**Background**

Machine shops and assembly lines want one robot that can load machine tools and fit small parts. It stands on the floor between machines, where a trailing cable would snag. The product is a six-axis industrial robot arm, run from a separate controller that already exists. We plan 800 a year.

**Goals**

- Payload 7 kg; reach 908 mm from the first arm pivot to the wrist centre.
- Load moment of 16.2 N m about the forearm-roll and wrist-bend axes, and 6.86 N m about the tool axis.
- Travel of at least ±200° at the base, ±180° in forearm roll and ±100° in wrist bend.
- Speed of at least 250°/s on the first three axes, 300°/s on the next two and 600°/s at the tool.
- Repeatability ±0.03 mm.
- Any pose is held with the power off, and the position is still known after a year unpowered.
- Two 6 mm air lines, tool signals and one Ethernet line reach the forearm, with nothing running outside the arm.

**Constraints**

- Mass at most 75 kg.
- The base, without its cables, fits a floor area of 350 x 350 mm.
- Floor fixing: four M8 screws on a 205 mm square.
- Tool face to ISO 9409-1-31.5-4-M5.
- The controller runs on 200 to 230 V and takes 2 kVA. Its power cable ends in a size 16 B rectangular plug.
- Indoor use, protection IP40.
- The maker has CNC machining, sheet metal work, finishing and an assembly hall. Outside suppliers offer castings, forgings, extrusions, plastics, rubber, gears, electronics and standard machine parts.

---

## What 7 kg asks of each joint

The payload weighs 7 x 9.81 = 68.7 N. A moment of 16.2 N m puts it 16.2 / 68.7 = 0.236 m from the wrist-bend axis. At full stretch it therefore loads the first arm pivot, J2, with 68.7 x (0.908 + 0.236) = 79 N m. With the links added, I estimate 174 N m at J2 and 71 N m at J3, still to be tested.

The links are 435 mm and 470 mm long, with a 50 mm offset at the elbow: 435 + √(470² + 50²) = 908 mm. The offset lets the J4 motor lie low in the elbow, while the cables follow the forearm axis above it.

| Joint | Motor | Belt x reducer | Rated / peak, N m | Holding load, N m | Speed, °/s | Motor, rpm |
|---|---|---|---|---|---|---|
| J1 | 750 W | 1.5 x 80 | 200 / 395 | none | 288 | 5760 |
| J2 | 750 W | 100 | 178 / 430 | 174 | 321 | 5350 |
| J3 | 400 W | 1.25 x 80 | 82 / 178 | 71 | 360 | 6000 |
| J4 | 100 W | 2 x 50 | 24 / 70 | 16.2 | 337 | 5617 |
| J5 | 100 W | 1 x 80 | 19 / 44 | 16.2 | 450 | 6000 |
| J6 | 60 W | 50 | 6.9 / 19 | 6.86 | 720 | 6000 |

The motors are 6000 rpm types.

## Where the drives go

| Choice | Taken | Alternative, and why it loses |
|---|---|---|
| Reducers | Strain wave units with crossed roller bearings | Planetary gears: one arcminute of play is 0.00029 x 908 = 0.26 mm at the wrist |
| J1 motor | Upright beside the column, with a belt to a hollow input | On the axis it blocks the centre, and the cables must go outside |
| J2 motor | On the axis, inside the upper arm's hub | Under the hub with a belt: only 12 mm lies between deck and hub, so the arm would have to rise |
| Wrist support | One cheek | A second cheek adds about 26 mm of width where the hand enters a machine |
| Links | Sand castings with cores | Die casting cannot form the closed hollows; milling from solid cannot reach into them |

## Bearings that carry the arm

J1 hangs on its reducer's bearing alone, so it takes a hat-type unit rated for 580 N m of tilt. J2's peak torque puts 430 N m into it; the other 150 N m is for the arm's sideways push, which is still to be worked out.

J2 needs a second support. With the arm stretched out, most of J1's 395 N m peak passes across the joint, and its reducer is rated for 313 N m. A 120 mm bore ball bearing on a hollow stub in the left cheek shares the load. J3 is supported the same way. Both stubs have 0.5 mm of play in their bores, so they find the reducer's line before their screws are tightened.

J4 also hangs on one bearing, rated for 187 N m; the payload gives 68.7 x 0.59 = 41 N m. The forearm's own weight and fast swings come on top, and must be added before release. J5's bearing is rated for 60 N m of tilt, against 16.2 N m from the payload's weight. J4's 70 N m peak could exceed that rating, so the controller must hold it lower.

## Stopping an axis that turns more than once

J1 travels ±240°. A fixed lug would stop it within one turn. Instead, a Ø16 pin in the output flange pushes a loose steel ring, which swings about 75° each way before its tab meets a padded lug.

J2, J3 and J5 have urethane pads 1° beyond the software limits. A stalled J2 drive presses its pad with 430 / 0.0775 = 5.5 kN. A tenon keys the J2 dog into the hub, and a dowel takes the blow on the J3 block.

## Fifteen lines through the joints

The harness passes J1 in a tube of 29 mm bore. It then runs round the J2 motor through a stub of 109 mm bore, and through the J3 stub. Rubber-lined bars clamp it before each of these joints.

Eight lines go on through J4 in a fixed PTFE sleeve. Beyond it they lie in a loose coil of 1¾ turns, which J4's ±200° winds to 2.3 turns or opens to 1.2. The two J6 leads cross J5 in an acetal tube. Air, signals and Ethernet end on a bracket under the forearm's top plate.

## Making 800 a year

| Pieces | Material | Process, and what it asks |
|---|---|---|
| Base, shoulder, upper arm, elbow block, extension, forearm, wrist housing | Aluminium A356 | Sand cast, milled, painted; draft, 2 mm of machining stock, openings for cores |
| White covers, connector cover | PC-ABS | Injection moulded; 2.5 mm walls, drafted screw wells |
| Deck, top and wrist plates | Aluminium 5052-H32 | Laser cut, painted |
| Bottom and connector plates, tie bars, lead guard | Steel DC01 | Laser cut, zinc plated |
| Motor plates | Steel S235 | Laser cut with tensioning slots |
| J1 stop ring | Wear steel, 450 HB | Laser cut, faced, bored |
| Output flange and plate, input shaft, stubs, tool flange | Steel C45 | Turned; fits cut in one chucking where they must run true |
| J2 stop dog, J3 stop block | Steel C45 | Milled from flat bar |
| J1 cable tube | Stainless steel 304 | Drawn tube, turned at its seat |
| Pulleys | Aluminium 6061-T6 | Sawn from toothed bar, turned |
| Pulley flanges, J6 housing, bearing holder | Aluminium 6061-T6 | Turned |
| Service bracket | Aluminium 6063-T6 | Sawn angle |
| J5 lead tube | Acetal | Turned |
| Clamp liners, harness bush | Rubber | Laser cut from sheet |
| Battery board | FR4 | Etched and soldered |

Iron links with the same walls would weigh 2.7 times as much, and the joints would have to carry them.

Motors with brakes and absolute encoders, reducers, belts, bearings, connectors, cells, pads and screws are bought. J2's reducer is oil filled, because its input has the fastest rim of the six (size 32 at 5350 rpm); the others are greased.

## Building up from the floor

The J1 gear, stop ring and motor go into the base, then the output flange and shoulder. The upper arm is lowered between the cheeks and hung on the left stub, and the J2 drive enters from the right. Elbow, extension, forearm and wrist follow. The harness is drawn through each joint as it is built, with bare contacts that get their plugs afterwards. Covers close last.

Belts are tensioned by sliding motor plates behind the covers. The backup cells sit behind the connector cover. The forearm's joint screws are driven through four holes in the throat, so the wrist must come off to reach them.

## Check against the brief

- **Reach:** met, 908 mm.
- **Payload:** to be tested. On the estimated link weights J2 holds 174 of its 178 N m rated, so the link weights must first be summed from the model, and long waits at full stretch must be tested for heat.
- **Wrist moments:** met at J4 and J5, with 24 and 19 N m rated. J5's spare 2.8 N m would carry 3.4 kg even at the tool face, more than the wrist and its J6 drive weigh. J6 is to be tested: its 6.9 N m leaves almost no margin, and needs 73 % efficiency from the reducer (0.19 x 50 = 9.5 N m); with less, it needs a stronger motor.
- **Travel:** met, ±240°, ±200° and ±120°.
- **Speed:** met, at least 288, 337 and 720°/s for the three groups. J3, J5 and J6 reach their motors' limit there.
- **Repeatability:** to be tested.
- **Holding without power:** met on the same estimate. The brakes give 240 N m at J2 (2.4 x 100), 130 at J3, 32 at J4, 25.6 at J5 and 9.5 at J6.
- **Position memory:** met; 3 x 2000 mAh / 0.2 mA = 30,000 h, over three years.
- **Services inside the arm:** met.
- **Mass:** met, 67 kg.
- **Floor area:** met, 310 x 292 mm.
- **Floor fixing, tool face and power plug:** met, with four Ø9 holes on a 205 mm square, four M5 threads on a 31.5 mm circle and a 16 B housing.
- **2 kVA:** to be tested on real duty. The motor ratings add up to 2160 W, so they cannot all run at full rating together.
- **IP40:** missed as drawn. Four M6 transport threads in the shoulder, two M3 threads in the right cheek of the upper arm's fork and the Ø6 origin hole in the J5 cheek open into the covers. They need plugs, which aren't in the model yet; then it is to be tested.

Three more weak spots stay open. J4 and J6 have no hard stop and rely on software limits. J4 could overwind the harness, so it needs a stop like J1's; whether J6 may go without one is still to be asked of the buyer. A run into a stop at full speed crushes the pads, which are then renewed. At J2 the payload alone brings ½ x 7 x 6.4² = 143 J, at least 18 kN over the 8 mm pad, so the dogs, lugs and screws must be sized for such blows. Some screw bosses in the upper arm's fork are fed only through a 7 mm floor, so the first casting should be sectioned; porous bosses would need feeding ribs.

design.py (build123d, millimetres) builds the pieces and their assembly, and ends with product, the parts list, where each made piece names the folder of its shop programs. Its other words: bodies: what moves as one, the first standing still; joins: how the copies of a body hold; joints: a tree, each at 0 in the pose drawn; couples: gears, screws, belts and cables; followers: pushed along until they touch; cables: drawn only; order: each copy with the way it comes from, and how far; show: about six seconds of the product at work; stands: false if it is held, hung or bolted down; mounted: what a wall, door or bench holds; pushed: stays until it is moved on; in_place: wound, tied or threaded where it sits; yearly: how many are made in a year; spec: the ratings, loads, sizes and flows of such a product; drives: what moves each axis; tools: tool points with their payload; unit: two parts of one bought reducer or screw; tolerances: datums, sizes and fits that matter, by piece. Part 1 of 5:

FILE: design.py
"""Six-axis industrial arm, 7 kg payload, 908 mm reach (MELFA RV-7FRL).

The arm points to -x; its left ("near") side is -y. The J1 to J3 drives lie on the far side; the harness and the J5 drive on the near side.
Each link is drawn about its own joint. A cast link is its outside, less its cored room, less its machined cuts.
"""
import math
from functools import cache
from typing import NamedTuple

from build123d import *


# ---------------------------------------------------------------- axes and pose
J2_HEIGHT, UPPER_ARM, ELBOW_OFFSET, FOREARM, WRIST = 400, 435, 50, 470, 85
BASE_TURN, LEAN, WRIST_DROP = 26, 12.5, 39
RANGE = {1: (-240, 240), 2: (-110, 130), 3: (0, 162), 4: (-200, 200), 5: (-120, 120), 6: (-360, 360)}
DRAWN = {1: -BASE_TURN, 2: -LEAN, 3: 90 + LEAN, 4: 0, 5: WRIST_DROP, 6: 0}

BASE = Rot(0, 0, BASE_TURN)
SHOULDER = Location()
UPPER = Pos(0, 0, J2_HEIGHT) * Rot(0, LEAN, 0)
FORK = Pos(0, 0, UPPER_ARM) * Rot(0, -LEAN, 0)  # J3 and the line of the fork's cheeks, on the upper arm
ELBOW = UPPER * FORK
EXTENSION = ELBOW * Pos(0, 0, ELBOW_OFFSET)
FORE = EXTENSION * Pos(-FOREARM, 0, 0)
HAND = FORE * Rot(0, -WRIST_DROP, 0)

# ---------------------------------------------------------------- workshop standards
STOCK = 2  # machining allowance on castings
CAST_DRAFT, MOULD_DRAFT, WELL_DRAFT = 1, 1.5, 0.6
SKIN = 2.5  # wall of the moulded covers
LEAD = 0.5  # lead-in chamfer
FIT, WIDE_FIT = 0.03, 0.12  # clearance of a pilot, taken off the shaft; of one over 100 across
BEARING_GRIP, DOWEL_GRIP, DOWEL_PLAY = 0.025, 0.02, 0.1  # how much a seat is under the outer ring (at H7 that is a K7 seat); a dowel's tight and loose holes
PITCH = {2.5: 0.45, 3: 0.5, 4: 0.7, 5: 0.8, 6: 1, 8: 1.25, 10: 1.5}
CORE_DRILL = {2.5: 2.05, 3: 2.5, 4: 3.3, 5: 4.2, 6: 5, 8: 6.8, 10: 8.5}
CLEAR = {2.5: 2.9, 3: 3.4, 4: 4.5, 5: 5.5, 6: 6.6, 8: 9, 10: 11}
HEAD = {2.5: (4.5, 2), 3: (5.5, 2.5), 4: (7, 3), 5: (8.5, 4), 6: (10, 5), 8: (13, 6), 10: (16, 8)}  # ISO 4762: diameter, key
POINT, BREAKOUT = 0.182, 0.5  # height of a 140 degree drill point, per diameter; how far a drill passes its depth
UP, DOWN = (Align.CENTER, Align.CENTER, Align.MIN), (Align.CENTER, Align.CENTER, Align.MAX)
ORIGIN_PIN = 6  # an axis is set to its origin by a pin through two reamed holes, one in each link


def top(z, x=0, y=0):
    return Plane((x, y, z), (1, 0, 0), (0, 0, 1))


def under(z, x=0, y=0):
    return Plane((x, y, z), (-1, 0, 0), (0, 0, -1))


def near(y, x=0, z=0):
    """A face that looks to the robot's left, y from the middle."""
    return Plane((x, -y, z), (1, 0, 0), (0, -1, 0))


def far(y, x=0, z=0):
    """A face that looks to the robot's right, y from the middle."""
    return Plane((x, y, z), (-1, 0, 0), (0, 1, 0))


def front(x, y=0, z=0):
    return Plane((x, y, z), (0, -1, 0), (-1, 0, 0))


def rear(x, y=0, z=0):
    return Plane((x, y, z), (0, 1, 0), (1, 0, 0))


def moved(place, face):
    return Plane(place * face.location)


def polar(diameter, angles):
    return tuple((diameter / 2 * math.cos(math.radians(a)), diameter / 2 * math.sin(math.radians(a))) for a in angles)


def circle_of(diameter, count, start=0):
    return polar(diameter, [start + 360 * k / count for k in range(count)])


def pairs(*spots):
    """Each spot and its mirror image, left and right."""
    return tuple((side * x, y) for x, y in spots for side in ((-1, 1) if x else (1,)))


CENTRE = ((0, 0),)


class Holes(NamedTuple):
    """Holes from a face: "drill", "tap" (blind), "tap through", "ream", "sink" (flat floor), "dimple" or "bore" (a seat with a lead-in)."""
    kind: str
    face: Plane
    spots: tuple
    d: float
    depth: float
    countersink: float = 0


class Flat(NamedTuple):
    """A milled face: all is taken off up to height, within a rounded rectangle, but for a spigot of diameter keep."""
    face: Plane
    width: float
    length: float
    radius: float
    height: float
    keep: float = 0


def spot_face(face, d, height):
    return Flat(face, d, d, d / 2, height)


def revolved(profile):
    """A solid about z from (radius, z) corners."""
    with BuildPart() as solid:
        with BuildSketch(Plane.XZ):
            with BuildLine():
                Polyline(*profile, close=True)
            make_face()
        revolve(axis=Axis.Z)
    return solid.part


def blended(corners):
    """A solid about z, with each corner given as (radius, z, size) rounded."""
    with BuildPart() as solid:
        with BuildSketch(Plane.XZ) as section:
            with BuildLine():
                Polyline(*[corner[:2] for corner in corners], close=True)
            make_face()
            for r, z, size in (corner for corner in corners if len(corner) == 3):
                fillet(section.vertices().sort_by_distance((r, z, 0))[0], size)
        revolve(axis=Axis.Z)
    return solid.part


def chamfered(corners):
    """Breaks each corner given as (radius, z, size)."""
    out = []
    for k, corner in enumerate(corners):
        if len(corner) == 2:
            out.append(corner)
            continue
        for other in (corners[k - 1], corners[(k + 1) % len(corners)]):
            share = corner[2] / math.dist(corner[:2], other[:2])
            out.append(tuple(a + (b - a) * share for a, b in zip(corner[:2], other[:2])))
    return out


def pilot_drill(kind, d, depth):
    """For a tapped or reamed hole: how deep tap or reamer go, and the size and depth of the drill before them."""
    if kind == "ream":
        return depth + 1, round(d - 0.2, 1) if d < 13 else round(d) - 0.25, depth + 2
    full = depth + 2 * PITCH[d] * (kind == "tap through")
    return full, CORE_DRILL[d], full + (3 if kind == "tap" else 2) * PITCH[d]


@cache
def hole_shape(kind, d, depth, countersink):
    r = d / 2
    if kind == "bore":
        return revolved([(0, 0), (r + LEAD, 0), (r, -LEAD), (r, -depth), (0, -depth)])
    if kind == "sink":
        return revolved([(0, 0), (r, 0), (r, -depth), (0, -depth)])
    if kind == "dimple":
        return revolved([(0, 0), (r, 0), (r, -depth), (0, -depth - 0.3 * d)])
    if kind == "drill":
        return revolved([(0, 0), (r, 0), (r, -depth - BREAKOUT), (0, -depth - BREAKOUT - POINT * d)])
    full, core, end = pilot_drill(kind, d, depth)
    mouth = [(countersink / 2, 0), (r, r - countersink / 2)] if countersink else [(r, 0)]
    return revolved([(0, 0), *mouth, (r, -full), (core / 2, -full), (core / 2, -end), (0, -end - POINT * core)])


def outline(width, length, radius):
    with BuildSketch() as sketch:
        if radius == 0:
            Rectangle(width, length)
        elif 2 * radius >= max(width, length):
            Circle(radius)
        elif 2 * radius >= min(width, length):
            SlotOverall(max(width, length), 2 * radius, rotation=90 * (length > width))
        else:
            RectangleRounded(width, length, radius)
    return sketch.sketch


def teardrop(big, small, drop):
    """Two circles and their tangents: the big one at the origin, the small one drop below it."""
    sin = (big - small) / drop
    cos = math.sqrt(1 - sin * sin)
    a, b = (big * cos, -big * sin), (small * cos, -drop - small * sin)
    with BuildSketch() as sketch:
        with BuildLine():
            ThreePointArc(a, (0, big), (-a[0], a[1]))
            Line((-a[0], a[1]), (-b[0], b[1]))
            ThreePointArc((-b[0], b[1]), (0, -drop - small), b)
            Line(b, a)
        make_face()
    return sketch.sketch


def polygon(*corners):
    with BuildSketch() as sketch:
        with BuildLine():
            Polyline(*corners, close=True)
        make_face()
    face = sketch.face()
    return face if face.normal_at().Z > 0 else -face


def prism(face, sketch, amount, taper=0, edge=0):
    """The sketch raised from a face, with draft and a rounded end."""
    with BuildPart() as solid:
        extrude(sketch.face(), amount, dir=(0, 0, 1), taper=taper)
        if edge:
            fillet(solid.faces().sort_by(Axis.Z)[-1].edges(), edge)
    return solid.part.solid().moved(face.location)


def both_ways(face, sketch, amount, taper=CAST_DRAFT):
    """Drafted to both sides of a parting."""
    half = prism(face, sketch, amount, taper)
    return half + half.mirror(face)


def with_mirror(solid):
    """The solid and its twin on the other side of the robot."""
    return [solid, solid.mirror(Plane.XZ)]


def rod(face, d, length):
    return prism(face, outline(d, d, d / 2), length)


def hoop(face, inside, outside, length):
    return prism(face, outline(outside, outside, outside / 2) - outline(inside, inside, inside / 2), length)


def cut(*solids):
    add(list(solids), mode=Mode.SUBTRACT)


def machine(*features):
    """Takes milled faces and holes off the piece that is being built."""
    for feature in features:
        if isinstance(feature, Flat):
            sketch = outline(feature.width, feature.length, feature.radius)
            cut(prism(feature.face, sketch - outline(feature.keep, feature.keep, feature.keep / 2) if feature.keep else sketch, feature.height))
        else:
            with Locations(feature.face), Locations(*feature.spots):
                add(hole_shape(feature.kind, feature.d, feature.depth, feature.countersink), mode=Mode.SUBTRACT)


def machined(outside, room, cuts):
    with BuildPart() as link:
        add(outside)
        cut(room)
        machine(*cuts.values())
    return link.part


def turned(profile, cuts):
    with BuildPart() as piece:
        add(revolved(profile))
        machine(*cuts.values())
    return piece.part


def bought_threads(*patterns):
    return [{"male": False, "d": h.d, "pitch": PITCH[h.d], "from": list(h.face.from_local_coords((*spot, 0))), "to": list(h.face.from_local_coords((*spot, -h.depth)))} for h in patterns for spot in h.spots]


# ---------------------------------------------------------------- servo motors: standard flanges, in the short builds with short keyed shafts that robots take
class Motor(NamedTuple):
    """Face at z = 0, shaft up, sockets toward +x or on the rear end."""
    watts: int
    torque: float
    side: float
    pilot: float
    circle: float
    screw: float
    flange: float
    shaft: float
    shaft_length: float
    key: float
    stator: float
    brake: float
    encoder: float
    encoder_d: float
    grams: int
    end_screw: float = 0  # thread in the end of the shaft
    rear_sockets: bool = False

    @property
    def spots(self):
        return circle_of(self.circle, 4, 45)

    @property
    def sockets(self):
        """Middles of the power socket and the encoder socket."""
        if self.rear_sockets:
            return tuple((SOCKET_WIDTH - 2, side * (SOCKET_WIDTH / 2 + 2), -self.stator - self.brake - self.encoder - SOCKET / 2) for side in (1, -1))
        return (self.side / 2 + SOCKET / 2, 0, -self.stator - self.brake / 2), (self.encoder_d / 2 + SOCKET / 2, 0, -self.stator - self.brake - self.encoder / 2)

    @property
    def end_tap(self):
        return Holes("sink", top(self.shaft_length), CENTRE, self.end_screw, 2.4 * self.end_screw)


M750 = Motor(750, 2.4, 80, 70, 90, 6, 8, 19, 28, 6, 78, 36, 26, 60, 3700)
M750_DIRECT = M750._replace(end_screw=6)
M400 = Motor(400, 1.3, 60, 50, 70, 5, 7, 14, 29, 5, 72, 34, 24, 50, 1800, rear_sockets=True)
M100 = Motor(100, 0.32, 40, 30, 46, 4, 6, 8, 15, 3, 54, 26, 18, 34, 700)
M60 = Motor(60, 0.19, 40, 30, 46, 4, 5, 8, 15, 3, 41, 22, 16, 34, 540, end_screw=3)
PILOT_HEIGHT, SOCKET, SOCKET_WIDTH, KEY_PROUD = 2.5, 6, 12, 0.4


def motor_frame(m):
    """The square section, with its corners cut back for the screws."""
    across = m.circle - HEAD[m.screw][0] - 1.5
    with BuildSketch() as sketch:
        Rectangle(m.side, m.side)
        Rectangle(across, across, rotation=45, mode=Mode.INTERSECT)
    return sketch.sketch


@cache
def make_motor_stator(m):
    with BuildPart() as stator:
        with BuildSketch():
            Rectangle(m.side, m.side)
            Circle(m.circle / 2 + m.screw * 0.9, mode=Mode.INTERSECT)
            with Locations(*m.spots):
                Circle(CLEAR[m.screw] / 2, mode=Mode.SUBTRACT)
        extrude(amount=-m.flange)
        extrude(motor_frame(m), -m.stator)
        Cylinder((m.pilot - FIT) / 2, PILOT_HEIGHT, align=UP)
        cut(rod(under(-m.flange), m.side * 0.55, m.stator - m.flange), rod(under(PILOT_HEIGHT), m.shaft + 2.1, m.flange + PILOT_HEIGHT))
    return stator.part


@cache
def make_motor_brake(m):
    with BuildPart() as brake:
        extrude(Pos(0, 0, -m.stator) * motor_frame(m), -m.brake)
        if not m.rear_sockets:
            with Locations(m.sockets[0]):
                Box(SOCKET, SOCKET_WIDTH, SOCKET_WIDTH)
        cut(rod(under(-m.stator), m.shaft + 0.1, m.brake), rod(under(-m.stator - m.brake + 6), m.side * 0.75, 6))
    return brake.part


@cache
def make_motor_encoder(m):
    start = -m.stator - m.brake
    with BuildPart() as encoder:
        add(prism(under(start), outline(m.encoder_d, m.encoder_d, m.encoder_d / 2), m.encoder, edge=2))
        if m.rear_sockets:
            with Locations(*m.sockets):
                Box(SOCKET_WIDTH, SOCKET_WIDTH, SOCKET)
        else:
            with Locations(Pos(m.sockets[1]) * Pos(-1, 0, 0)):
                Box(SOCKET + 2, SOCKET_WIDTH, SOCKET_WIDTH - 2)
        cut(rod(under(start), m.shaft + 1, 4), rod(under(start - 4), m.encoder_d - 6, m.encoder - 7))
    return encoder.part


@cache
def make_motor_rotor(m):
    """Shaft with its key, magnets, brake disc and code disc."""
    r, magnets, disc, code, end = m.shaft / 2, m.side * 0.275 - 0.4, m.side * 0.375 - 1, m.encoder_d / 2 - 5, -m.stator - m.brake
    with BuildPart() as rotor:
        add(revolved([(0, m.shaft_length), (r - LEAD, m.shaft_length), (r, m.shaft_length - LEAD), (r, PILOT_HEIGHT), (r + 1, PILOT_HEIGHT), (r + 1, -m.flange - 0.1), (magnets, -m.flange - 0.1),
                      (magnets, 0.1 - m.stator), (r, 0.1 - m.stator), (r, end + 5), (disc, end + 5), (disc, end + 2), (r, end + 2), (r, end - 6), (code, end - 6), (code, end - 8), (0, end - 8)]))
        with Locations((r, 0, m.shaft_length - 1)):
            Box(2 * KEY_PROUD * m.key, m.key - FIT, m.shaft_length - PILOT_HEIGHT - 4, align=DOWN)
        if m.end_screw:
            machine(m.end_tap)
    return rotor.part


def keyway_top(m):
    return m.shaft / 2 + KEY_PROUD * m.key + 0.3


def keyway(m, start, end):
    return prism(top(start, keyway_top(m) / 2), outline(keyway_top(m), m.key, 0), end - start)


# ---------------------------------------------------------------- strain wave reducers
class Reducer(NamedTuple):
    """Flange from z = 0 up; the output faces up, the input down."""
    size: int
    ratio: int
    flange_d: float
    flange: float
    body_d: float
    back: float
    nose: float
    proud: float
    flange_screw: float
    flange_spots: tuple
    output_d: float
    output_screw: float
    output_spots: tuple
    bore: float
    grams: int
    tilt: int  # N m that its crossed roller bearing is rated for
    hub_d: float = 0
    spigot: float = 0
    hub_screw: float = 0
    hub_spots: tuple = ()
    motor: Motor = None
    tube: float = 0  # how far the output's cable tube stands out of the input hub
    nose_d: float = 0  # where it is not body_d
    sunk: float = 0  # depth of the counterbores in the flange
    port: tuple = ()  # radius and angle of the grease port: on the back, or on the flange's rim
    drain: float = 0  # thread of the oil drain: through the output on its screw circle, opposite the dowel
    slip: float = 0  # play of the dowel in the output, where it is not DOWEL_SLIP

    @property
    def out(self):
        return self.flange + self.nose + self.proud

    @property
    def hub(self):
        return -self.back - 1

    @property
    def pitch_r(self):
        return self.size * 1.27

    @property
    def roller(self):
        return self.size / 10 - 0.4

    @property
    def output_taps(self):
        return Holes("sink", top(self.out), self.output_spots, self.output_screw, 2.2 * self.output_screw)

    @property
    def dowel(self):
        """Diameter and length of the pin that clocks the output; half of it stands out."""
        return (DOWEL, DOWEL_LENGTH) if self.size >= 25 else SMALL_DOWEL

    @property
    def dowel_spots(self):
        return ((0, math.hypot(*self.output_spots[0])),)

    def dowel_hole(self, face, depth):
        """In the piece that the output drives: the dowel is pressed into that on the bench, and slips into the output."""
        return Holes("ream", face, self.dowel_spots, self.dowel[0] - DOWEL_GRIP, depth)

    @property
    def port_tap(self):
        r, angle = self.port
        return Holes("sink", moved(Rot(0, 0, angle), rear(r, 0, self.flange / 2) if 2 * r == self.flange_d else under(-self.back, r)), CENTRE, GREASE_WAY if self.motor else NIPPLE, PORT_DEPTH)

    @property
    def drain_tap(self):
        return Holes("sink", top(self.out), tuple((x, -y) for x, y in self.dowel_spots), self.drain, self.out - self.levels[2])

    @property
    def hub_taps(self):
        return Holes("sink", under(self.hub), self.hub_spots, self.hub_screw, 2.2 * self.hub_screw)

    @property
    def motor_taps(self):
        return Holes("sink", under(-self.back), self.motor.spots, self.motor.screw, 2.2 * self.motor.screw)

    @property
    def levels(self):
        """Start and end of the toothed band, floor of the cup, middle of the rollers."""
        start, floor = -self.back + (5 if self.motor else 2.5), self.out - 2.2 * self.output_screw - 2
        return start, start + (floor - start) * 0.55, floor, (floor + self.out - self.proud - 2) / 2


J5_CIRCLE, J6_CIRCLE, J6_PORT = 70, 65, 25.5
DOWEL, DOWEL_LENGTH, SMALL_DOWEL, DOWEL_SLIP = 5, 12, (3, 8), 0.03
NIPPLE, NIPPLE_THREAD, PORT_DEPTH, GREASE_WAY = 4, 4, 6.5, 2.5
# J1 and J4 hang on their output bearing alone, and take hat-type units with the large bearing; J5 takes the flat type
R1 = Reducer(32, 80, 148, 19.5, 113, 14, 19.5, 3, 5, circle_of(137, 16, 11.25), 110, 6, circle_of(96, 12, 15), 36, 4900, 580, 78, 39, 4, circle_of(68, 6), nose_d=126, sunk=6, port=(74, 112.5))
R2 = Reducer(32, 100, 138, 10, 113, 14, 29, 3, 6, circle_of(125, 8, 22.5), 90, 6, circle_of(74, 12, 15), 48, 3800, 313, motor=M750_DIRECT, drain=5, slip=DOWEL_PLAY)
R3 = Reducer(25, 80, 107, 7, 86, 0, 33, 3, 4, circle_of(96, 12, 15), 70, 5, circle_of(56, 8, 22.5), 12, 1700, 156, 38, 16, 4, circle_of(28, 4, 45), port=(38, 90))
R4 = Reducer(20, 50, 90, 40, 72, 14, 0, 3, 3, circle_of(82, 12, 15), 70, 4, circle_of(46, 8, 22.5), 22, 1700, 187, 42, 25, 3, circle_of(33, 4, 45), tube=15, sunk=30, port=(30.5, 90))
R5 = Reducer(20, 80, 77, 5, 62, 0, 15, 3, 3, polar(J5_CIRCLE, range(45, 360, 45)), 54, 3, polar(44, [pole + a for pole in (90, 270) for a in (-50, -25, 25, 50)]), 17, 420, 60, 34, 19, 3, circle_of(27, 4, 45), port=(28, 67.5))
R6 = Reducer(14, 50, 72, 6, 56, 26, 0, 1, 3, polar(J6_CIRCLE, [pole + a for pole in (90, 270) for a in (-48, -35, 0, 35, 48)]), 51, 2.5, circle_of(46, 6), 14, 550, 41, motor=M60, port=(J6_PORT, 90))
SEAL, CUP, RUN = 2, 0.6, 0.05
J6_FLATS, J6_NOTCH = 64, 3  # across the flats of the steel ring; depth of its screw notches


@cache
def make_circular_spline(g):
    start, end, floor, roller = g.levels
    body, out, nose = (g.body_d - FIT) / 2, g.output_d / 2 + RUN, g.flange + g.nose
    inlet = [(g.motor.pilot / 2, -g.back), (g.motor.pilot / 2, 3 - g.back), (g.motor.shaft, 3 - g.back), (g.motor.shaft, start - 0.1)] if g.motor else [(g.hub_d / 2 + RUN, -g.back), (g.hub_d / 2 + RUN, start - 0.1)]
    inside = [*inlet, (g.pitch_r + RUN, start - 0.1), (g.pitch_r + RUN, end), (g.pitch_r + 1, end), (g.pitch_r + 1, floor - 0.1), (out, floor - 0.1), (out, roller - g.roller), (out + g.roller, roller), (out, roller + g.roller),
              (out, nose - SEAL), (out + SEAL, nose - SEAL), (out + SEAL, nose)]
    snout = g.nose_d / 2 or body
    outside = [(snout, nose, LEAD), (snout, g.flange)] * bool(g.nose) + [(g.flange_d / 2, g.flange, LEAD), (g.flange_d / 2, 0)] + [(body, 0), (body, -g.back, LEAD)] * bool(g.back)
    with BuildPart() as housing:
        add(revolved(chamfered(inside + outside)))
        machine(Holes("sink", top(g.flange), g.flange_spots, CLEAR[g.flange_screw], g.flange))
        if g.sunk:
            machine(Holes("sink", top(g.flange), g.flange_spots, HEAD[g.flange_screw][0] + 0.5, g.sunk))
        if g.port:
            machine(g.port_tap)
            floor_of_port = g.port_tap.face.from_local_coords((0, 0, 1.2 - PORT_DEPTH))
            cut(rod(moved(Rot(0, 0, g.port[1]), rear(0, 0, floor_of_port.Z)), 1.5, math.hypot(floor_of_port.X, floor_of_port.Y)))
        if g.motor:
            machine(g.motor_taps)
        if g is R5:
            machine(Holes("sink", top(g.flange), polar(J5_CIRCLE, [0]), CLEAR[4], g.flange))
        if g is R6:
            Box(J6_FLATS, g.flange_d, 3 * g.back, mode=Mode.INTERSECT)
            with BuildSketch(top(g.flange)):
                for x, y in g.flange_spots:
                    with Locations(Rot(0, 0, math.degrees(math.atan2(y, x))) * Pos(J6_CIRCLE / 2 + 3, 0)):
                        SlotCenterToCenter(6, 6)
            extrude(amount=-J6_NOTCH, mode=Mode.SUBTRACT)
    return housing.part


@cache
def make_flexspline(g):
    """The toothed cup with its output flange, and the cable tube where it has one."""
    start, _, floor, roller = g.levels
    out, bore = g.output_d / 2 - FIT / 2, g.bore / 2
    middle = [(bore - 0.5, floor), (bore - 0.5, g.hub - g.tube), (bore - 1.5, g.hub - g.tube, LEAD), (bore - 1.5, g.out, 2)] if g.tube else [(bore, floor), (bore, g.out)]
    with BuildPart() as cup:
        add(revolved(chamfered([*middle, (out, g.out, LEAD), (out, roller + g.roller), (out - g.roller, roller), (out, roller - g.roller), (out, floor), (g.pitch_r, floor), (g.pitch_r, start), (g.pitch_r - CUP, start), (g.pitch_r - CUP, floor)])))
        machine(g.output_taps, Holes("sink", top(g.out), g.dowel_spots, g.dowel[0] + (g.slip or DOWEL_SLIP), g.dowel[1] / 2 + LEAD))
        if g.drain:
            machine(g.drain_tap)
    return cup.part


def hub_wall(g):
    """A keyed hub's end wall, which a screw draws onto the end of the motor's shaft: its level and its thickness."""
    return g.motor.shaft_length - g.back, g.motor.end_screw / 2 + 2


@cache
def make_wave_generator(g):
    start, end, floor, _ = g.levels
    cam = g.pitch_r - CUP - RUN
    bore = (g.motor.shaft if g.motor else g.bore) / 2
    hub = [(bore, start)] if g.motor else [(g.hub_d / 2, start), (g.hub_d / 2, g.hub), (g.spigot / 2 - FIT / 2, g.hub), (g.spigot / 2 - FIT / 2, g.hub - 2, LEAD), (bore, g.hub - 2)]
    with BuildPart() as generator:
        add(revolved(chamfered([(bore, floor - 0.1), (bore + 4, floor - 0.1), (bore + 4, end), (cam, end), (cam, start), *hub])))
        if g.motor:
            level, wall = hub_wall(g)
            cut(keyway(g.motor, start, level))
            add(hoop(top(level), CLEAR[g.motor.end_screw], 2 * bore + 2, wall))
        else:
            machine(g.hub_taps)
    return generator.part


@cache
def make_crossed_rollers(g):
    r, z = g.output_d / 2 + RUN, g.levels[3]
    return revolved([(r - g.roller, z), (r, z - g.roller), (r + g.roller, z), (r, z + g.roller)])


@cache
def make_lip_seal(g):
    r, z = g.output_d / 2, g.flange + g.nose
    return revolved([(r, z), (r + 1, z - SEAL), (r + RUN + SEAL, z - SEAL), (r + RUN + SEAL, z)])


@cache
def make_grease_nipple():
    """Its hexagon lies on z = 0."""
    with BuildPart() as nipple:
        add(revolved([(0.6, -NIPPLE_THREAD), (NIPPLE / 2, -NIPPLE_THREAD), (NIPPLE / 2, 4), (2.8, 5.2), (2.8, 6.2), (1.5, 7.5), (0.6, 7.5)]))
        with BuildSketch():
            RegularPolygon(3.5, 6, major_radius=False)
            Circle(NIPPLE / 4, mode=Mode.SUBTRACT)
        extrude(amount=2.5)
    return nipple.part


# ---------------------------------------------------------------- belt stages
class Stage(NamedTuple):
    pitch: float
    driver: int
    driven: int
    length: float
    width: float

    @property
    def centres(self):
        free = self.length - self.pitch * (self.driver + self.driven) / 2
        return (free + math.sqrt(free ** 2 - 2 * (self.pitch * (self.driven - self.driver) / math.pi) ** 2)) / 4

    @property
    def cord(self):
        """From the tooth tips to the belt's pitch line."""
        return {5: 0.57, 3: 0.38}[self.pitch]

    def tip(self, teeth):
        return round(self.pitch * teeth / math.pi / 2 - self.cord, 2)

    def blank(self, teeth):
        """The radius at which a turning tool passes the teeth."""
        return self.tip(teeth) + 0.2

    @property
    def rim_seat(self):
        return RIM_SEATS[self.pitch * self.driver > 100]


BELT1, BELT3, BELT4, BELT5 = Stage(5, 24, 36, 385, 15), Stage(5, 24, 30, 490, 9), Stage(3, 24, 48, 228, 6), Stage(3, 40, 40, 363, 6)
GROOVE = {5: (1.6, 2.2, 0.5), 3: (0.95, 1.28, 0.3)}  # HTD 5M and 3M pulleys: radius and depth of a groove, radius at the tips
RIM, RIM_STEP, RIM_SEATS, RIM_GRIP = 1, 2.5, (19, 32), {19: 0.06, 32: 0.08}  # pulley flanges: thickness, height over the teeth, the two seats and their press fits


@cache
def pulley_bar(stage, teeth):
    """The section of HTD pulley bar; a tooth stands on +x."""
    (radius, depth, crest), tip = GROOVE[stage.pitch], stage.tip(teeth)
    middle, crests = tip - depth + radius, tip - crest
    spread = math.degrees(math.acos((middle ** 2 + crests ** 2 - (radius + crest) ** 2) / (2 * middle * crests)))
    spot = lambda r, angle: Vector(polar(2 * r, [angle])[0])
    with BuildSketch() as section:
        with BuildLine():
            for k in range(teeth):
                angle = 360 * (k + 0.5) / teeth
                mouth = [spot(tip, angle + side * spread) for side in (-1, 1)]
                flank = [(spot(middle, angle) * crest + spot(crests, angle + side * spread) * radius) / (radius + crest) for side in (-1, 1)]
                RadiusArc(mouth[0], flank[0], -crest)
                ThreePointArc(flank[0], spot(tip - depth, angle), flank[1])
                RadiusArc(flank[1], mouth[1], -crest)
                RadiusArc(mouth[1], spot(tip, angle + 360 / teeth - spread), -tip)
        make_face()
    return section.sketch


def from_pulley_bar(stage, teeth, profile):
    """What turning to the profile leaves of the bar."""
    levels = [z for _, z in profile]
    with BuildPart() as pulley:
        add(prism(top(min(levels) - 1), pulley_bar(stage, teeth), max(levels) - min(levels) + 2))
        add(revolved(profile), mode=Mode.INTERSECT)
    return pulley.part


def motor_pulley_profile(stage, m):
    """The belt's middle is at z = 0."""
    half, seat, bore, tip = stage.width / 2 + 0.5, (stage.rim_seat + RIM_GRIP[stage.rim_seat]) / 2, m.shaft / 2 + 0.01, stage.blank(stage.driver)
    return chamfered([(bore, half + RIM, 0.3), (seat, half + RIM, 0.2), (seat, half), (tip, half), (tip, -half), (seat, -half), (seat, -half - RIM, 0.2), (bore, -half - RIM, 0.3)])


def set_screw_hole(stage, m):
    tip = stage.tip(stage.driver)
    return Holes("tap through", front(-tip), CENTRE, 3 if m is M100 else 4, tip - m.shaft / 2 + 1)


@cache
def make_motor_pulley(stage, m):
    half = stage.width / 2 + 0.5
    with BuildPart() as pulley:
        add(from_pulley_bar(stage, stage.driver, motor_pulley_profile(stage, m)))
        cut(keyway(m, -half - RIM, half + RIM))
        machine(set_screw_hole(stage, m))
    return pulley.part


def pulley_flange_profile(stage):
    bore, edge = stage.rim_seat / 2, round(stage.tip(stage.driver) + RIM_STEP)
    return [(bore, RIM), (edge, RIM), (edge, 0), (bore, 0)]


@cache
def make_pulley_flange(stage):
    return turned(pulley_flange_profile(stage), {})


def input_pulley_profile(stage, g):
    """It seats on the reducer's hub at z = 0."""
    bore, tip, length = g.spigot / 2, stage.blank(stage.driven), stage.width + 1
    return chamfered([(bore, length, LEAD), (tip, length), (tip, 0), (bore, 0, LEAD)])


def input_pulley_cuts(stage, g):
    face, size = top(stage.width + 1), g.hub_screw
    return {"Screw holes": Holes("drill", face, g.hub_spots, CLEAR[size], stage.width + 1), "Counterbores": Holes("sink", face, g.hub_spots, 2 * size, size)}


@cache
def make_input_pulley(stage, g):
    with BuildPart() as pulley:
        add(from_pulley_bar(stage, stage.driven, input_pulley_profile(stage, g)))
        machine(*input_pulley_cuts(stage, g).values())
    return pulley.part


@cache
def make_belt(stage):
    """Its back, about the driven pulley at the origin, without the teeth"""
    big, small, back = stage.tip(stage.driven) + 0.02, stage.tip(stage.driver) + 0.02, 2 * stage.cord
    with BuildPart() as belt:
        extrude(teardrop(big + back, small + back, stage.centres), stage.width / 2, both=True)
        extrude(teardrop(big, small, stage.centres), stage.width / 2, both=True, mode=Mode.SUBTRACT)
    return belt.part


class MotorPlate(NamedTuple):
    """The motor stands on z = 0, under the plate; the driven pulley lies toward +y."""
    motor: Motor
    thickness: float
    corners: tuple
    screw: float
    slots: tuple

    @property
    def taps(self):
        return Holes("tap through", top(self.thickness), self.motor.spots, self.motor.screw, self.thickness)


def symmetric(*half):
    return (*half, *[(-x, y) for x, y in half[::-1]])


PLATE1 = MotorPlate(M750, 6, symmetric((42, -41), (52, -24), (52, 24), (42, 41)), 5, pairs((46, -11), (46, 11)))
PLATE3 = MotorPlate(M400, 5, symmetric((30, -32), (43.5, -15), (43.5, 14), (29, 32)), 4, pairs((37.5, -8), (37.5, 6)))
PLATE45 = MotorPlate(M100, 4, symmetric((33.5, -20), (33.5, 21)), 4, pairs((27.5, -12), (27.5, 12)))
TENSION, PLATE_CORNER, PILOT_PLAY = 3, 3, 0.3  # travel in the slots


def motor_plate_sketch(plate):
    with BuildSketch() as sketch:
        add(polygon(*plate.corners))
        fillet(sketch.vertices(), PLATE_CORNER)
        Circle((plate.motor.pilot + PILOT_PLAY) / 2, mode=Mode.SUBTRACT)
        with Locations(*plate.slots):
            SlotCenterToCenter(TENSION, CLEAR[plate.screw], rotation=90, mode=Mode.SUBTRACT)
    return sketch.sketch


@cache
def make_motor_plate(plate):
    with BuildPart() as piece:
        extrude(motor_plate_sketch(plate), plate.thickness)
        machine(plate.taps)
    return piece.part


def slot_spots(plate, y=0):
    return tuple((a, b + y) for a, b in plate.slots)


# ---------------------------------------------------------------- ball bearings and screws
class Bearing(NamedTuple):
    bore: float
    outside: float
    width: float

    @property
    def seat(self):
        return self.outside - BEARING_GRIP


INPUT_BEARING, J2_BEARING, J3_BEARING = Bearing(45, 58, 7), Bearing(120, 136, 8), Bearing(65, 85, 10)  # 6809, thin section, 6813


@cache
def make_bearing_ring(b, outer):
    """The outer ring carries the balls and seals, drawn as one ring"""
    third, middle = (b.outside - b.bore) / 6, b.width / 2
    inner, race = b.bore / 2 + third, b.outside / 2 - third
    if outer:
        return revolved(chamfered([(b.outside / 2, 0, 0.3), (b.outside / 2, b.width, 0.3), (race, b.width), (race, b.width - 0.5), (inner + RUN, b.width - 0.5), (inner + RUN, middle + 1.5), (inner - 1 + RUN, middle), (inner + RUN, middle - 1.5), (inner + RUN, 0.5), (race, 0.5), (race, 0)]))
    return revolved(chamfered([(b.bore / 2, 0, 0.3), (inner, 0), (inner, middle - 1.5), (inner - 1, middle), (inner, middle + 1.5), (inner, b.width), (b.bore / 2, b.width, 0.3)]))


BUTTON = {3: (5.7, 1.65, 2), 4: (7.6, 2.2, 2.5)}  # ISO 7380: diameter, height, key
COUNTERSUNK = {4: (8.96, 2.5)}  # ISO 10642: diameter, key


@cache
def make_screw(standard, size, length):
    r, tip = size / 2, size * 0.12
    shank = [(0, -length), (r - tip, -length), (r, tip - length), (r, 0)]
    if standard == "ISO4762":
        head, key = HEAD[size]
        height, crown = size, [(head / 2, 0), (head / 2, 0.9 * size), (head * 0.45, size), (0, size)]
    elif standard == "ISO7380":
        head, height, key = BUTTON[size]
        crown = [(head / 2, 0), (head / 2, 0.16 * height), (0.45 * head, 0.4 * height), (0.34 * head, 0.77 * height), (0.22 * head, height), (0, height)]
    elif standard == "ISO10642":
        head, key = COUNTERSUNK[size]
        height, shank, crown = 0, [*shank[:-1], (r, r - head / 2)], [(head / 2, 0), (0, 0)]
    else:
        height, key, crown = 0, size / 2, [(0, 0)]
    with BuildPart() as screw:
        add(revolved(shank + crown))
        with BuildSketch(top(height)):
            RegularPolygon(key / 2, 6, major_radius=False)
        extrude(amount=-0.55 * (height or min(size, length)), mode=Mode.SUBTRACT)
    return screw.part


@cache
def make_dowel(d=DOWEL, length=DOWEL_LENGTH):
    return revolved(chamfered([(0, 0), (d / 2, 0, d / 10), (d / 2, length, d / 10), (0, length)]))


@cache
def make_sleeve(bore, d, length):
    return hoop(top(0), bore, d, length)


# ---------------------------------------------------------------- end stops
OVERRUN, BUFFER_WIDTH, BUFFER, BUFFER_THICK = 1, 12, 20, 8  # degrees from the end of a range to its buffer; the urethane pads
STOP_DOWEL, STOP_SCREW = (8, 20), 6


def arc_angle(length, r):
    return math.degrees(math.asin(length / r))


@cache
def make_buffer(thick=BUFFER_THICK):
    with BuildPart() as pad:
        Box(BUFFER_WIDTH, BUFFER, thick, align=UP)
        chamfer(pad.faces().sort_by(Axis.Z)[-1].edges(), LEAD)
    return pad.part


def stop_face(r, angle, way, z):
    """A face on a radius, which looks anticlockwise (way 1) or clockwise (-1) about z."""
    return moved(Rot(0, 0, angle), far(0, r, z) if way > 0 else near(0, r, z))


class Dog(NamedTuple):
    """A steel sector about z, to both sides of +x. Two screws hold it down; a tenon or a dowel takes the blow."""
    r: float
    width: float
    height: float
    half: float
    spread: float

    def screws(self, angle=0):
        return polar(2 * self.r, (angle - self.spread, angle + self.spread))

    def dowel(self, angle=0):
        return polar(2 * self.r, [angle])


def dog_sketch(dog):
    with BuildSketch() as sketch:
        Circle(dog.r + dog.width / 2)
        Circle(dog.r - dog.width / 2, mode=Mode.SUBTRACT)
        add(polygon((0, 0), *polar(4 * dog.r, (-dog.half, 0, dog.half))), mode=Mode.INTERSECT)
        fillet(sketch.vertices().filter_by(lambda v: abs(v.Y) > 1), LEAD)
    return sketch.sketch


def make_dog(dog, cuts):
    with BuildPart() as piece:
        extrude(dog_sketch(dog), dog.height)
        machine(*cuts.values())
    return piece.part


# ---------------------------------------------------------------- features of the moulded covers
WELL, WELL_FLOOR = 8.4, 3  # room for a screw's head, and the plastic under it
WELL_WALL = 1.8  # round the shallow wells of the arm and forearm covers
INSIDE_RADIUS, WELL_RADIUS = SKIN / 2, 0.6  # where two walls meet; round the floor of a well, beside a cap screw's head
LUG, LUG_HEIGHT, LUG_SPAN = 12, 3, 30  # raised bosses for the user's cable clamps
INSERT, INSERT_D, INSERT_LENGTH, INSERT_SUNK, INSERT_BOSS, INSERT_FLOOR = 4, 5, 6, 0.3, 9, 1.2  # their threaded inserts


def wells(spots, height, wall=0, floor=WELL_FLOOR, radius=WELL_RADIUS):
    """Screw wells at (x, y, angle); with an angle the well opens to that side as a groove. With a wall: the plastic round them."""
    d, out = WELL + 2 * wall + 2 * (height - floor) * math.tan(math.radians(WELL_DRAFT)), []
    for x, y, angle in spots:
        run = 0 if angle is None else 30
        mouth = moved(Pos(x, y) * Rot(0, 0, angle or 0), under(height, run / 2))
        out.append(prism(mouth, outline(d + run, d, d / 2), height + 1 if wall else height - floor, WELL_DRAFT, 0 if wall else radius))
    return out


def screw_holes(spots, size=4):
    return [rod(top(-6, x, y), CLEAR[size], 6 + WELL_FLOOR) for x, y, _ in spots]


def lug_spots(lugs):
    return [(x + side * LUG_SPAN / 2 * math.cos(math.radians(a)), y + side * LUG_SPAN / 2 * math.sin(math.radians(a))) for x, y, a in lugs for side in (-1, 1)]


def lug_pads(lugs, z):
    return [prism(moved(Pos(x, y) * Rot(0, 0, a), top(z - 1)), outline(LUG_SPAN + LUG, LUG, LUG / 2), LUG_HEIGHT + 1, 8, 1.2) for x, y, a in lugs]


def lug_hollows(lugs, z):
    """Cores the pads out between their holes."""
    return [prism(moved(Pos(x, y) * Rot(0, 0, a), top(z - SKIN - 1)), outline(LUG_SPAN - INSERT_BOSS - 1, LUG - 2 * SKIN, LUG / 2 - SKIN), LUG_HEIGHT + 1, 5) for x, y, a in lugs]


def lug_holes(spots, z):
    return [rod(under(z + LUG_HEIGHT, x, y), INSERT_D, INSERT_SUNK + INSERT_LENGTH) for x, y in spots]


def lug_bosses(spots, z):
    """The plastic round the inserts, inside the cover."""
    depth = INSERT_SUNK + INSERT_LENGTH + INSERT_FLOOR
    return [prism(under(z + LUG_HEIGHT, x, y), outline(INSERT_BOSS, INSERT_BOSS, INSERT_BOSS / 2), depth, 1) for x, y in spots]


def make_insert():
    return revolved([(INSERT / 2, 0), (INSERT_D / 2, 0), (INSERT_D / 2, -INSERT_LENGTH), (INSERT / 2, -INSERT_LENGTH)])


def sharp_edges(solid, inner):
    """A solid's sharp edges above z = 0: its inner ones, or its outer ones."""
    faces = [(face, face.edges()) for face in solid.faces()]
    for edge in solid.edges():
        middle = edge.position_at(0.5)
        normals = [face.normal_at(middle) for face, border in faces if edge in border]
        if len(normals) == 2 and normals[0].get_angle(normals[1]) > 25 and edge.bounding_box().max.Z > 0.01:
            if solid.is_inside(middle + (normals[0] - normals[1]).normalized() * 0.05) == inner:
                yield edge


def eased(shape, inner=False, radius=INSIDE_RADIUS):
    """Rounds a cover's inside corners: they are the outer edges of its hollow, and the inner ones of its outside."""
    solid = shape.solid()
    return solid.fillet(radius, list(sharp_edges(solid, inner)))


def shell(outside, *hollows):
    with BuildPart() as cover:
        add(outside)
        cut(*hollows)
    return cover.part


# ================================================================ base, and J1
FOOT, FOOT_CORNER, FOOT_TOP, RELIEF, FOOT_PAD, FOOT_HOLES, FOOT_EDGE, EDGE_FROM = 248, 21, 14, 3, 47, 205, 122.5, 50
COLLAR_D, COLLAR_TOP, COLLAR_BLEND, COLUMN_D, BASE_TOP, BASE_WALL = 242, 40, 6, 223, 221, 10
PAD_X, PAD_WIDTH, PAD_TOP, POST_X, POST_TOP = 124, 152, 188, 105, 217  # the connector pad at the rear, and the posts on it
PAD_SCREW = ((117, -70),)
BAY_Y, BAY_WIDTH, BAY_TOP, GUSSET = 90, 131, 208, ((134, 8), (134, 30), (127, 38), (92, 76))  # the motor bay on the right
BAY_LIP, BAY_LIP_WIDTH, BAY_LIP_Z, SILL = 5, 120, 25, (6, 29)  # a lip on the gussets, and on a sill between them (its thickness and top), stands behind the motor cover's seam
FLOOR_Z, FLOOR, J1_SEAT, J1_WEB, HATCH, HATCH_Z, MOUTH = 62, 10, 166, 14, 184, 8, 202
J1_WEB_RIM = 12  # between the seat and the wall, thick enough to feed the seat as it freezes
RIB, BASE_RIBS = (6, 16), range(150, 330, 30)  # thickness and height of ribs
BAY_WINDOW, BAY_INNER, PAD_WINDOW, PAD_WINDOW_Z = 106, 73, (116, 128), 98
BOX_MID, BOX_SCREWS = 116, pairs((59.5, 105), (59.5, 198))
CONBOX_MID, CONBOX_SCREWS = 99, pairs((68, 24), (68, 90), (68, 174))
CONNECTOR_PLATE_SCREWS, BOTTOM_SCREWS = pairs((54, 24), (54, 171)), circle_of(196, 6)
J1_MOTOR = Plane((0, BELT1.centres, FLOOR_Z), (1, 0, 0), (0, 0, -1))
TIE_SPAN, BASE_TIE_X, SPACER, BASE_EARTH = 88, 63, 35, (75, 12)  # the harness's clamp and the earth screw, under the floor
SPACER_AT = tuple((-BASE_TIE_X, y) for y in (-TIE_SPAN / 2, TIE_SPAN / 2))
J1_BELT = 18  # from the motor's face to the belt's middle
LEDGE, LEDGE_POST = (39, 134, 53), 12  # the motor plate lies on two ledges in the bay, and is screwed down from above: their inner side, end and top
J1_PLATE_SEAT, J1_PLATE_SPOTS = top(FLOOR_Z - PLATE1.thickness, 0, BELT1.centres), tuple((x, -y) for x, y in PLATE1.slots)
HOLDER_D, HOLDER_FLANGE, HOLDER_FLOAT, HOLDER_SPOTS = 65, (86, 5), 1, circle_of(76, 4, 45)  # the input bearing's holder finds the shaft's line before it is screwed tight
# The J1 stop, for more than a turn: a hardened pin in the output flange carries a loose ring's tab along, until that meets a padded lug in the base
J1_PIN, J1_PIN_GRIP, J1_PIN_R, J1_PIN_AT = (16, 32), 0.03, 77.5, 104
J1_BUFFER, J1_PAD_R, J1_LUG, MOUTH_DEPTH = 20, 92.5, (174, 208, 30), 16.5
J1_RING, J1_TAB, J1_TAB_TIP, J1_TAB_ROOT = (R1.nose_d + 0.8, 137, 19.8), 15, 99.5, 6  # bore, outside and faced thickness; the tab's half angle, its reach, and the radius at its root
J1_RING_Z, J1_TAB_AT, J1_LIMIT_SPOTS, J1_ORIGIN_R = J1_SEAT + R1.flange, J1_PIN_AT + 180, polar(176, (225, 255, 285, 315)), 97
J1_RING_SWING = RANGE[1][1] + OVERRUN + J1_TAB + arc_angle((J1_PIN[0] - J1_BUFFER) / 2, J1_PIN_R) - 180
J1_LUG_FACES = [stop_face(J1_PAD_R, J1_TAB_AT - way * (J1_RING_SWING + J1_TAB), way, BASE_TOP - MOUTH_DEPTH - BUFFER / 2).offset(-J1_BUFFER / 2) for way in (1, -1)]
CABLE_WAY_X, CABLE_WAY = 96, (26, 104, 8)  # a cored opening in the floor, behind the connector plate

BASE_CUTS = {
    "Foot pads": Flat(under(0), 300, 300, 0, STOCK),
    "Reference edge, front left": Flat(under(FOOT_TOP + 1, -FOOT_EDGE - 9, -EDGE_FROM - 45), 18, 100, 9, FOOT_TOP + 1),
    "Reference edge, front right": Flat(under(FOOT_TOP + 1, -FOOT_EDGE - 9, EDGE_FROM + 45), 18, 100, 9, FOOT_TOP + 1),
    "Reference edge, left": Flat(under(FOOT_TOP + 1, -EDGE_FROM - 45, -FOOT_EDGE - 9), 100, 18, 9, FOOT_TOP + 1),
    "Bottom plate recess": spot_face(under(HATCH_Z), HATCH + 26, HATCH_Z),
    "Floor": spot_face(under(FLOOR_Z), HATCH - 4, STOCK),
    "Holder way": Holes("sink", under(FLOOR_Z), CENTRE, HOLDER_D + HOLDER_FLOAT, FLOOR),
    "Mounting holes": Holes("drill", under(0), pairs((FOOT_HOLES / 2, FOOT_HOLES / 2), (FOOT_HOLES / 2, -FOOT_HOLES / 2)), CLEAR[8], FOOT_TOP),
    "Earth thread": Holes("tap through", under(RELIEF), ((-68, -113),), 4, FOOT_TOP - RELIEF),
    "Bottom plate threads": Holes("tap through", under(HATCH_Z), BOTTOM_SCREWS, 4, FOOT_TOP - HATCH_Z),
    "Holder threads": Holes("tap through", under(FLOOR_Z), HOLDER_SPOTS, 4, FLOOR),
    "Spacer and earth threads": Holes("tap through", under(FLOOR_Z), (*SPACER_AT, (-BASE_EARTH[0], BASE_EARTH[1])), 4, FLOOR),
    "Top rim": spot_face(top(BASE_TOP), 240, STOCK),
    "Mouth": Holes("sink", top(BASE_TOP), CENTRE, MOUTH, MOUTH_DEPTH),  # faces the stop lugs, just inside the cored wall, and so clears the output flange
    "Reducer seat": spot_face(top(J1_SEAT), R1.flange_d + 6, STOCK),
    "Reducer pilot": Holes("bore", top(J1_SEAT), CENTRE, R1.body_d, J1_WEB),
    "Reducer threads": Holes("tap through", top(J1_SEAT), R1.flange_spots, R1.flange_screw, J1_WEB),
    "Limit block threads": Holes("tap through", top(J1_SEAT), J1_LIMIT_SPOTS, 8, J1_WEB_RIM),  # for the user's own stops, inside the full range
    "Origin pin hole": Holes("ream", top(BASE_TOP - MOUTH_DEPTH), ((-J1_ORIGIN_R, 0),), ORIGIN_PIN, 10),
    "Motor plate seats": Holes("sink", J1_PLATE_SEAT.offset(STOCK), J1_PLATE_SPOTS, LEDGE_POST + 2, STOCK),
    "Motor plate threads": Holes("tap", J1_PLATE_SEAT, J1_PLATE_SPOTS, PLATE1.screw, 12),
    "Connector pad": Flat(rear(PAD_X, 0, 100), 180, 200, 0, STOCK),
    "Pad screw thread": Holes("tap", top(PAD_TOP), PAD_SCREW, 4, 7),
    "Connector cover threads": Holes("tap", rear(PAD_X), CONBOX_SCREWS, 4, 8),
    "Connector plate threads": Holes("tap", rear(PAD_X), CONNECTOR_PLATE_SCREWS, 4, 7),
    "Motor cover seat": Flat(far(BAY_Y, 0, 142.5), 170, 133, 9, 8),
    "Motor cover threads": Holes("tap through", far(BAY_Y), BOX_SCREWS, 4, 14),
}

def ledges():
    inner, end, high = LEDGE
    width = BAY_WINDOW / 2 + 1 - inner
    blocks = [prism(top(FOOT_TOP, side * (inner + width / 2), (BAY_Y + end) / 2), outline(width, end - BAY_Y, 0), high - FOOT_TOP) for side in (-1, 1)]
    return blocks + [rod(moved(J1_PLATE_SEAT.location, under(STOCK, x, y)), LEDGE_POST, J1_PLATE_SEAT.origin.Z + STOCK - high) for x, y in J1_PLATE_SPOTS]


def bay_lip():
    seam = ((GUSSET[0][0], BAY_LIP_Z), *GUSSET[1:])
    return prism(rear(-BAY_LIP_WIDTH / 2), polygon((60, BAY_LIP_Z), *[(y + BAY_LIP, z) for y, z in seam], (60, seam[-1][1])), BAY_LIP_WIDTH)


def sill():
    face, (thick, high) = GUSSET[0][0], SILL
    return prism(rear(-BAY_LIP_WIDTH / 2), polygon((face - thick, FOOT_TOP), (face, FOOT_TOP), (face, BAY_LIP_Z), (face + BAY_LIP, BAY_LIP_Z), (face + BAY_LIP, high), (face - thick, high)), BAY_LIP_WIDTH)


@cache
def base_outside():
    with BuildPart() as base:
        add(prism(top(RELIEF), outline(FOOT, FOOT, FOOT_CORNER), FOOT_TOP - RELIEF, 1))
        with BuildSketch() as pads:
            RectangleRounded(FOOT, FOOT, FOOT_CORNER)
            Rectangle(FOOT - 2 * FOOT_PAD, FOOT, mode=Mode.SUBTRACT)
            Rectangle(FOOT, FOOT - 2 * FOOT_PAD, mode=Mode.SUBTRACT)
        add([prism(under(RELIEF), pad, RELIEF + STOCK, 1) for pad in pads.faces()])
        add(blended([(0, HATCH_Z), (FOOT / 2 + 6, HATCH_Z), (FOOT / 2 + 6, FOOT_TOP - 0.2), (COLLAR_D / 2, FOOT_TOP - 0.2, COLLAR_BLEND), (COLLAR_D / 2 - 0.8, COLLAR_TOP, 6), (COLUMN_D / 2 - 0.6, COLLAR_TOP, 3),
                     (DRUM_D / 2, BASE_TOP + STOCK), (0, BASE_TOP + STOCK)]) & prism(top(RELIEF), outline(FOOT - 0.2, FOOT - 0.2, FOOT_CORNER), BASE_TOP, 1))
        add(prism(top(RELIEF, PAD_X + STOCK - 28), outline(56, PAD_WIDTH, 0), PAD_TOP - RELIEF))
        add(with_mirror(prism(top(PAD_TOP - 1, POST_X - 17, PAD_WIDTH / 2 - 9), outline(34, 16, 3), POST_TOP - PAD_TOP + 1, 1, 2)))
        add(prism(rear(-BAY_WIDTH / 2), polygon((60, GUSSET[0][1]), *GUSSET, (BAY_Y + STOCK, BAY_TOP), (60, BAY_TOP)), BAY_WIDTH))
        add([bay_lip(), *ledges()])
    return base.part


@cache
def base_room():
    wall, skirt, floor, web = COLUMN_D / 2 - 1 - BASE_WALL, COLLAR_D / 2 - 1 - BASE_WALL, FLOOR_Z + FLOOR, J1_SEAT - J1_WEB
    bearing, pilot, seat, swept = HOLDER_D / 2 - 2.5, R1.body_d / 2 - 3, R1.flange_d / 2 + 2, J1_TAB_TIP + 2
    with BuildPart() as room:
        add(revolved(chamfered([(0, -20), (HATCH / 2, -20), (HATCH / 2, FOOT_TOP), (skirt, FOOT_TOP, 3), (skirt, COLLAR_TOP - 12), (wall, COLLAR_TOP - 6), (wall, FLOOR_Z - STOCK, 3), (bearing, FLOOR_Z - STOCK), (bearing, floor), (wall, floor, 3),
                                (wall - 1, J1_SEAT - J1_WEB_RIM, 3), (80, J1_SEAT - J1_WEB_RIM), (74, web), (pilot, web), (pilot, J1_SEAT + STOCK), (seat, J1_SEAT + STOCK), (seat + 4, J1_SEAT), (wall - 1, J1_SEAT, 3),
                                (wall - 1, J1_RING_Z - 11), (swept, J1_RING_Z - 5), (swept, BASE_TOP + 25), (0, BASE_TOP + 25)])))
        cut(*[prism(moved(Rot(0, 0, angle), top(floor, wall)), outline(2 * RIB[1], RIB[0], RIB[0] / 2), J1_SEAT - J1_WEB_RIM - floor) for angle in BASE_RIBS])
        add(prism(far(BAY_INNER, 0, (BAY_TOP + 20) / 2), outline(BAY_WINDOW, BAY_TOP - 18, 5), 75))
        behind = prism(rear(60, 0, PAD_WINDOW_Z - 1), outline(PAD_WIDTH - 2 * BASE_WALL - 10, PAD_TOP - 22, 5), PAD_X - 72)
        add(behind - rod(top(0), 2 * wall - 6, BASE_TOP))
        add([prism(rear(PAD_X - 14, 0, PAD_WINDOW_Z), outline(*PAD_WINDOW, 8), 30), prism(top(FLOOR_Z - 6, CABLE_WAY_X), outline(*CABLE_WAY), FLOOR + 10)])
        band = hoop(top(J1_SEAT - 1), *J1_LUG[:2], BASE_TOP - MOUTH_DEPTH + STOCK + 1 - J1_SEAT)
        cut(sill(), *ledges(), *[band & prism(face, outline(60, 80, 0), -J1_LUG[2]) for face in J1_LUG_FACES])
    return room.part


def make_base():
    return machined(base_outside(), base_room(), BASE_CUTS)


TIE_SHEET, SHEET = 2, 3  # tie bars; connector and bottom plates


def plate_sketch(width, length, radius, holes, middle=(0, 0), windows=()):
    """A flat plate; holes: (spots, diameter); windows: (x, y, width, length, radius)."""
    with BuildSketch() as sketch:
        with Locations(middle):
            add(outline(width, length, radius))
        for spots, d in holes:
            with Locations(*spots):
                Circle(d / 2, mode=Mode.SUBTRACT)
        for x, y, *size in windows:
            with Locations((x, y)):
                add(outline(*size), mode=Mode.SUBTRACT)
    return sketch.sketch


def flat_plate(sketch, thickness):
    with BuildPart() as plate:
        extrude(sketch, thickness)
    return plate.part


def bottom_plate_sketch():
    return plate_sketch(HATCH + 24, HATCH + 24, HATCH / 2 + 12, [(BOTTOM_SCREWS, CLEAR[4])])


def make_bottom_plate():
    return flat_plate(bottom_plate_sketch(), SHEET)


CONBOX = (150, 166, 6)
# The power socket is a size 16 B bulkhead housing: its flange, screw pattern, cut-out and body
POWER_AT, POWER_FLANGE, POWER_HOLES, POWER_WINDOW, POWER_BODY, POWER_HEIGHT = (0, 53), (113, 43, 4), pairs((51.5, 16), (51.5, -16)), (82, 35, 2), (93.5, 43, 6), (5, 29)
POWER_SCREWS = tuple((x + POWER_AT[0], z + POWER_AT[1]) for x, z in POWER_HOLES)
SIGNAL_AT, SIGNAL, PLUG_BACK, PLUG_EAR = (26, 94), (28, 24, 2), 12, 4  # the signal socket
SIGNAL_SCREWS = tuple((SIGNAL_AT[0] + side * (SIGNAL[0] / 2 + PLUG_EAR), SIGNAL_AT[1]) for side in (-1, 1))
AIR_AT, AIR_D, UNION_NUT, UNION_BACK, UNION_FRONT = ((-38, 94), (-16, 94)), 12, 4, 14, 12  # bulkhead fittings
BOARD_AT, BOARD, BOARD_THICK, BOARD_HOLES, BOARD_PLUG, STANDOFF = (0, 145), (80, 30, 2), 1.6, pairs((35, -10), (35, 10)), 26, 8  # the board lies inside the plate
STANDOFF_D, STANDOFF_AT, BOARD_Z = 4.2, tuple((x + BOARD_AT[0], z + BOARD_AT[1]) for x, z in BOARD_HOLES), SHEET - STANDOFF
HOLDER_AT, HOLDER, HOLDER_EAR, CELL_ROWS = BOARD_AT, (56, 52, 12), 33, (-16, 0, 16)  # the cells lie outside it
HOLDER_SCREWS, LEAD_HOLE, LEAD_HOLE_D = tuple((HOLDER_AT[0] + x, HOLDER_AT[1]) for x in (-HOLDER_EAR, HOLDER_EAR)), (-48, 142), 10


def connector_plate_sketch():
    holes = [(CONBOX_SCREWS + CONNECTOR_PLATE_SCREWS, CLEAR[4]), (AIR_AT, AIR_D + 0.3), ((LEAD_HOLE,), LEAD_HOLE_D)]
    return plate_sketch(*CONBOX, holes, (0, CONBOX_MID), [(*POWER_AT, *POWER_WINDOW), (*SIGNAL_AT, SIGNAL[0] + 0.6, SIGNAL[1] + 0.6, SIGNAL[2])])


CONNECTOR_PLATE_CUTS = {
    "Standoff holes": Holes("ream", top(SHEET), STANDOFF_AT, STANDOFF_D, SHEET),
    "Threads": Holes("tap through", top(SHEET), SIGNAL_SCREWS + HOLDER_SCREWS, 3, SHEET),
    "Power socket threads": Holes("tap through", top(SHEET), POWER_SCREWS, 4, SHEET),
}


def make_connector_plate():
    with BuildPart() as plate:
        extrude(connector_plate_sketch(), SHEET)
        machine(*CONNECTOR_PLATE_CUTS.values())
    return plate.part


def make_power_socket():
    """Its flange lies on z = 0; the locking lever is drawn shut, as a grip along the lower side"""
    (flange, height), (width, length, _) = POWER_HEIGHT, POWER_WINDOW
    with BuildPart() as socket:
        add([prism(top(0), outline(*POWER_FLANGE), flange), prism(top(0), outline(*POWER_BODY), height)])
        add(prism(top(-PLUG_BACK), outline(width - 4, length - 1, 2), PLUG_BACK))
        add(prism(top(height - 14, 0, -POWER_BODY[1] / 2), outline(width - 6, 16, 4) - outline(width - 10, 10, 2), 10))
        cut(prism(top(height - 16), outline(width, length, 2) - outline(width - 10, length - 8, 2), 16))
        machine(Holes("sink", top(flange), POWER_HOLES, CLEAR[4], flange))
    return socket.part


def make_signal_socket():
    """A keyed rectangular panel socket; its flange lies on z = 0."""
    width, height, _ = SIGNAL
    with BuildPart() as socket:
        add(prism(top(-PLUG_BACK), outline(*SIGNAL), PLUG_BACK + 16))
        add(prism(top(0), outline(width + 2 * PLUG_EAR + 7, height + 4, 3), 3))
        cut(prism(top(6), outline(width - 4, height - 4, 2) - Pos(6, height / 2 - 2) * outline(3, 4, 0), 10))
        machine(Holes("sink", top(3), pairs((width / 2 + PLUG_EAR, 0)), CLEAR[3], 3))
    return socket.part


@cache
def make_air_fitting():
    """Push-in bulkhead union for 6 mm hose; its hexagon lies on z = 0."""
    with BuildPart() as fitting:
        add([revolved([(3.1, -UNION_BACK), (AIR_D / 2, -UNION_BACK), (AIR_D / 2, UNION_FRONT), (3.1, UNION_FRONT)]), make_union_nut()])
    return fitting.part


@cache
def make_round_socket():
    """A keyed round bulkhead socket with the union's thread; its hexagon lies on z = 0."""
    with BuildPart() as socket:
        add([rod(top(-UNION_BACK), AIR_D, UNION_BACK + UNION_FRONT), make_union_nut()])
        cut(prism(top(UNION_NUT), outline(10, 10, 5) - Pos(0, 5) * outline(1.5, 2.5, 0), UNION_FRONT))
    return socket.part


@cache
def make_union_nut():
    with BuildPart() as nut:
        with BuildSketch():
            RegularPolygon(7, 6, major_radius=False, rotation=30)
            Circle(AIR_D / 2, mode=Mode.SUBTRACT)
        extrude(amount=UNION_NUT)
    return nut.part


@cache
def make_standoff():
    return revolved([(1.5, 0), (STANDOFF_D / 2, 0), (STANDOFF_D / 2, STANDOFF), (1.5, STANDOFF)])


def make_battery_board():
    return flat_plate(plate_sketch(*BOARD, [(BOARD_HOLES, 3.2)]), BOARD_THICK)


CELL_D, CELL_LENGTH, CELL_AXIS = 14.3, 50, 9


@cache
def make_cell():
    return revolved([(0, 0), (CELL_D / 2, 0), (CELL_D / 2, CELL_LENGTH - 1.2), (2.5, CELL_LENGTH - 1.2), (2.5, CELL_LENGTH), (0, CELL_LENGTH)])


def make_cell_holder():
    with BuildPart() as holder:
        Box(*HOLDER, align=UP)
        add(prism(top(0), outline(2 * HOLDER_EAR + 8, 10, 5), 3))
        cut(*[rod(rear(-CELL_LENGTH / 2, y, CELL_AXIS), CELL_D, CELL_LENGTH) for y in CELL_ROWS])
        machine(Holes("sink", top(3), pairs((HOLDER_EAR, 0)), CLEAR[3], 3))
    return holder.part


CONBOX_DEPTH, CONBOX_SLOPE, CONBOX_STEP = 59, (13, 47), (44, 11)
CABLE_GAP = (104, 95, 10)  # width, height and corners of the notch through which both machine cables and the hoses leave straight to the rear
PARTITION_Z, PARTITION = 116.5, 2.2  # a wall between that notch and the cells
CONBOX_WELLS = [(x, z - CONBOX_MID, (0 if x > 0 else 180) if z == 90 else 90 if z > 90 else 270) for x, z in CONBOX_SCREWS]
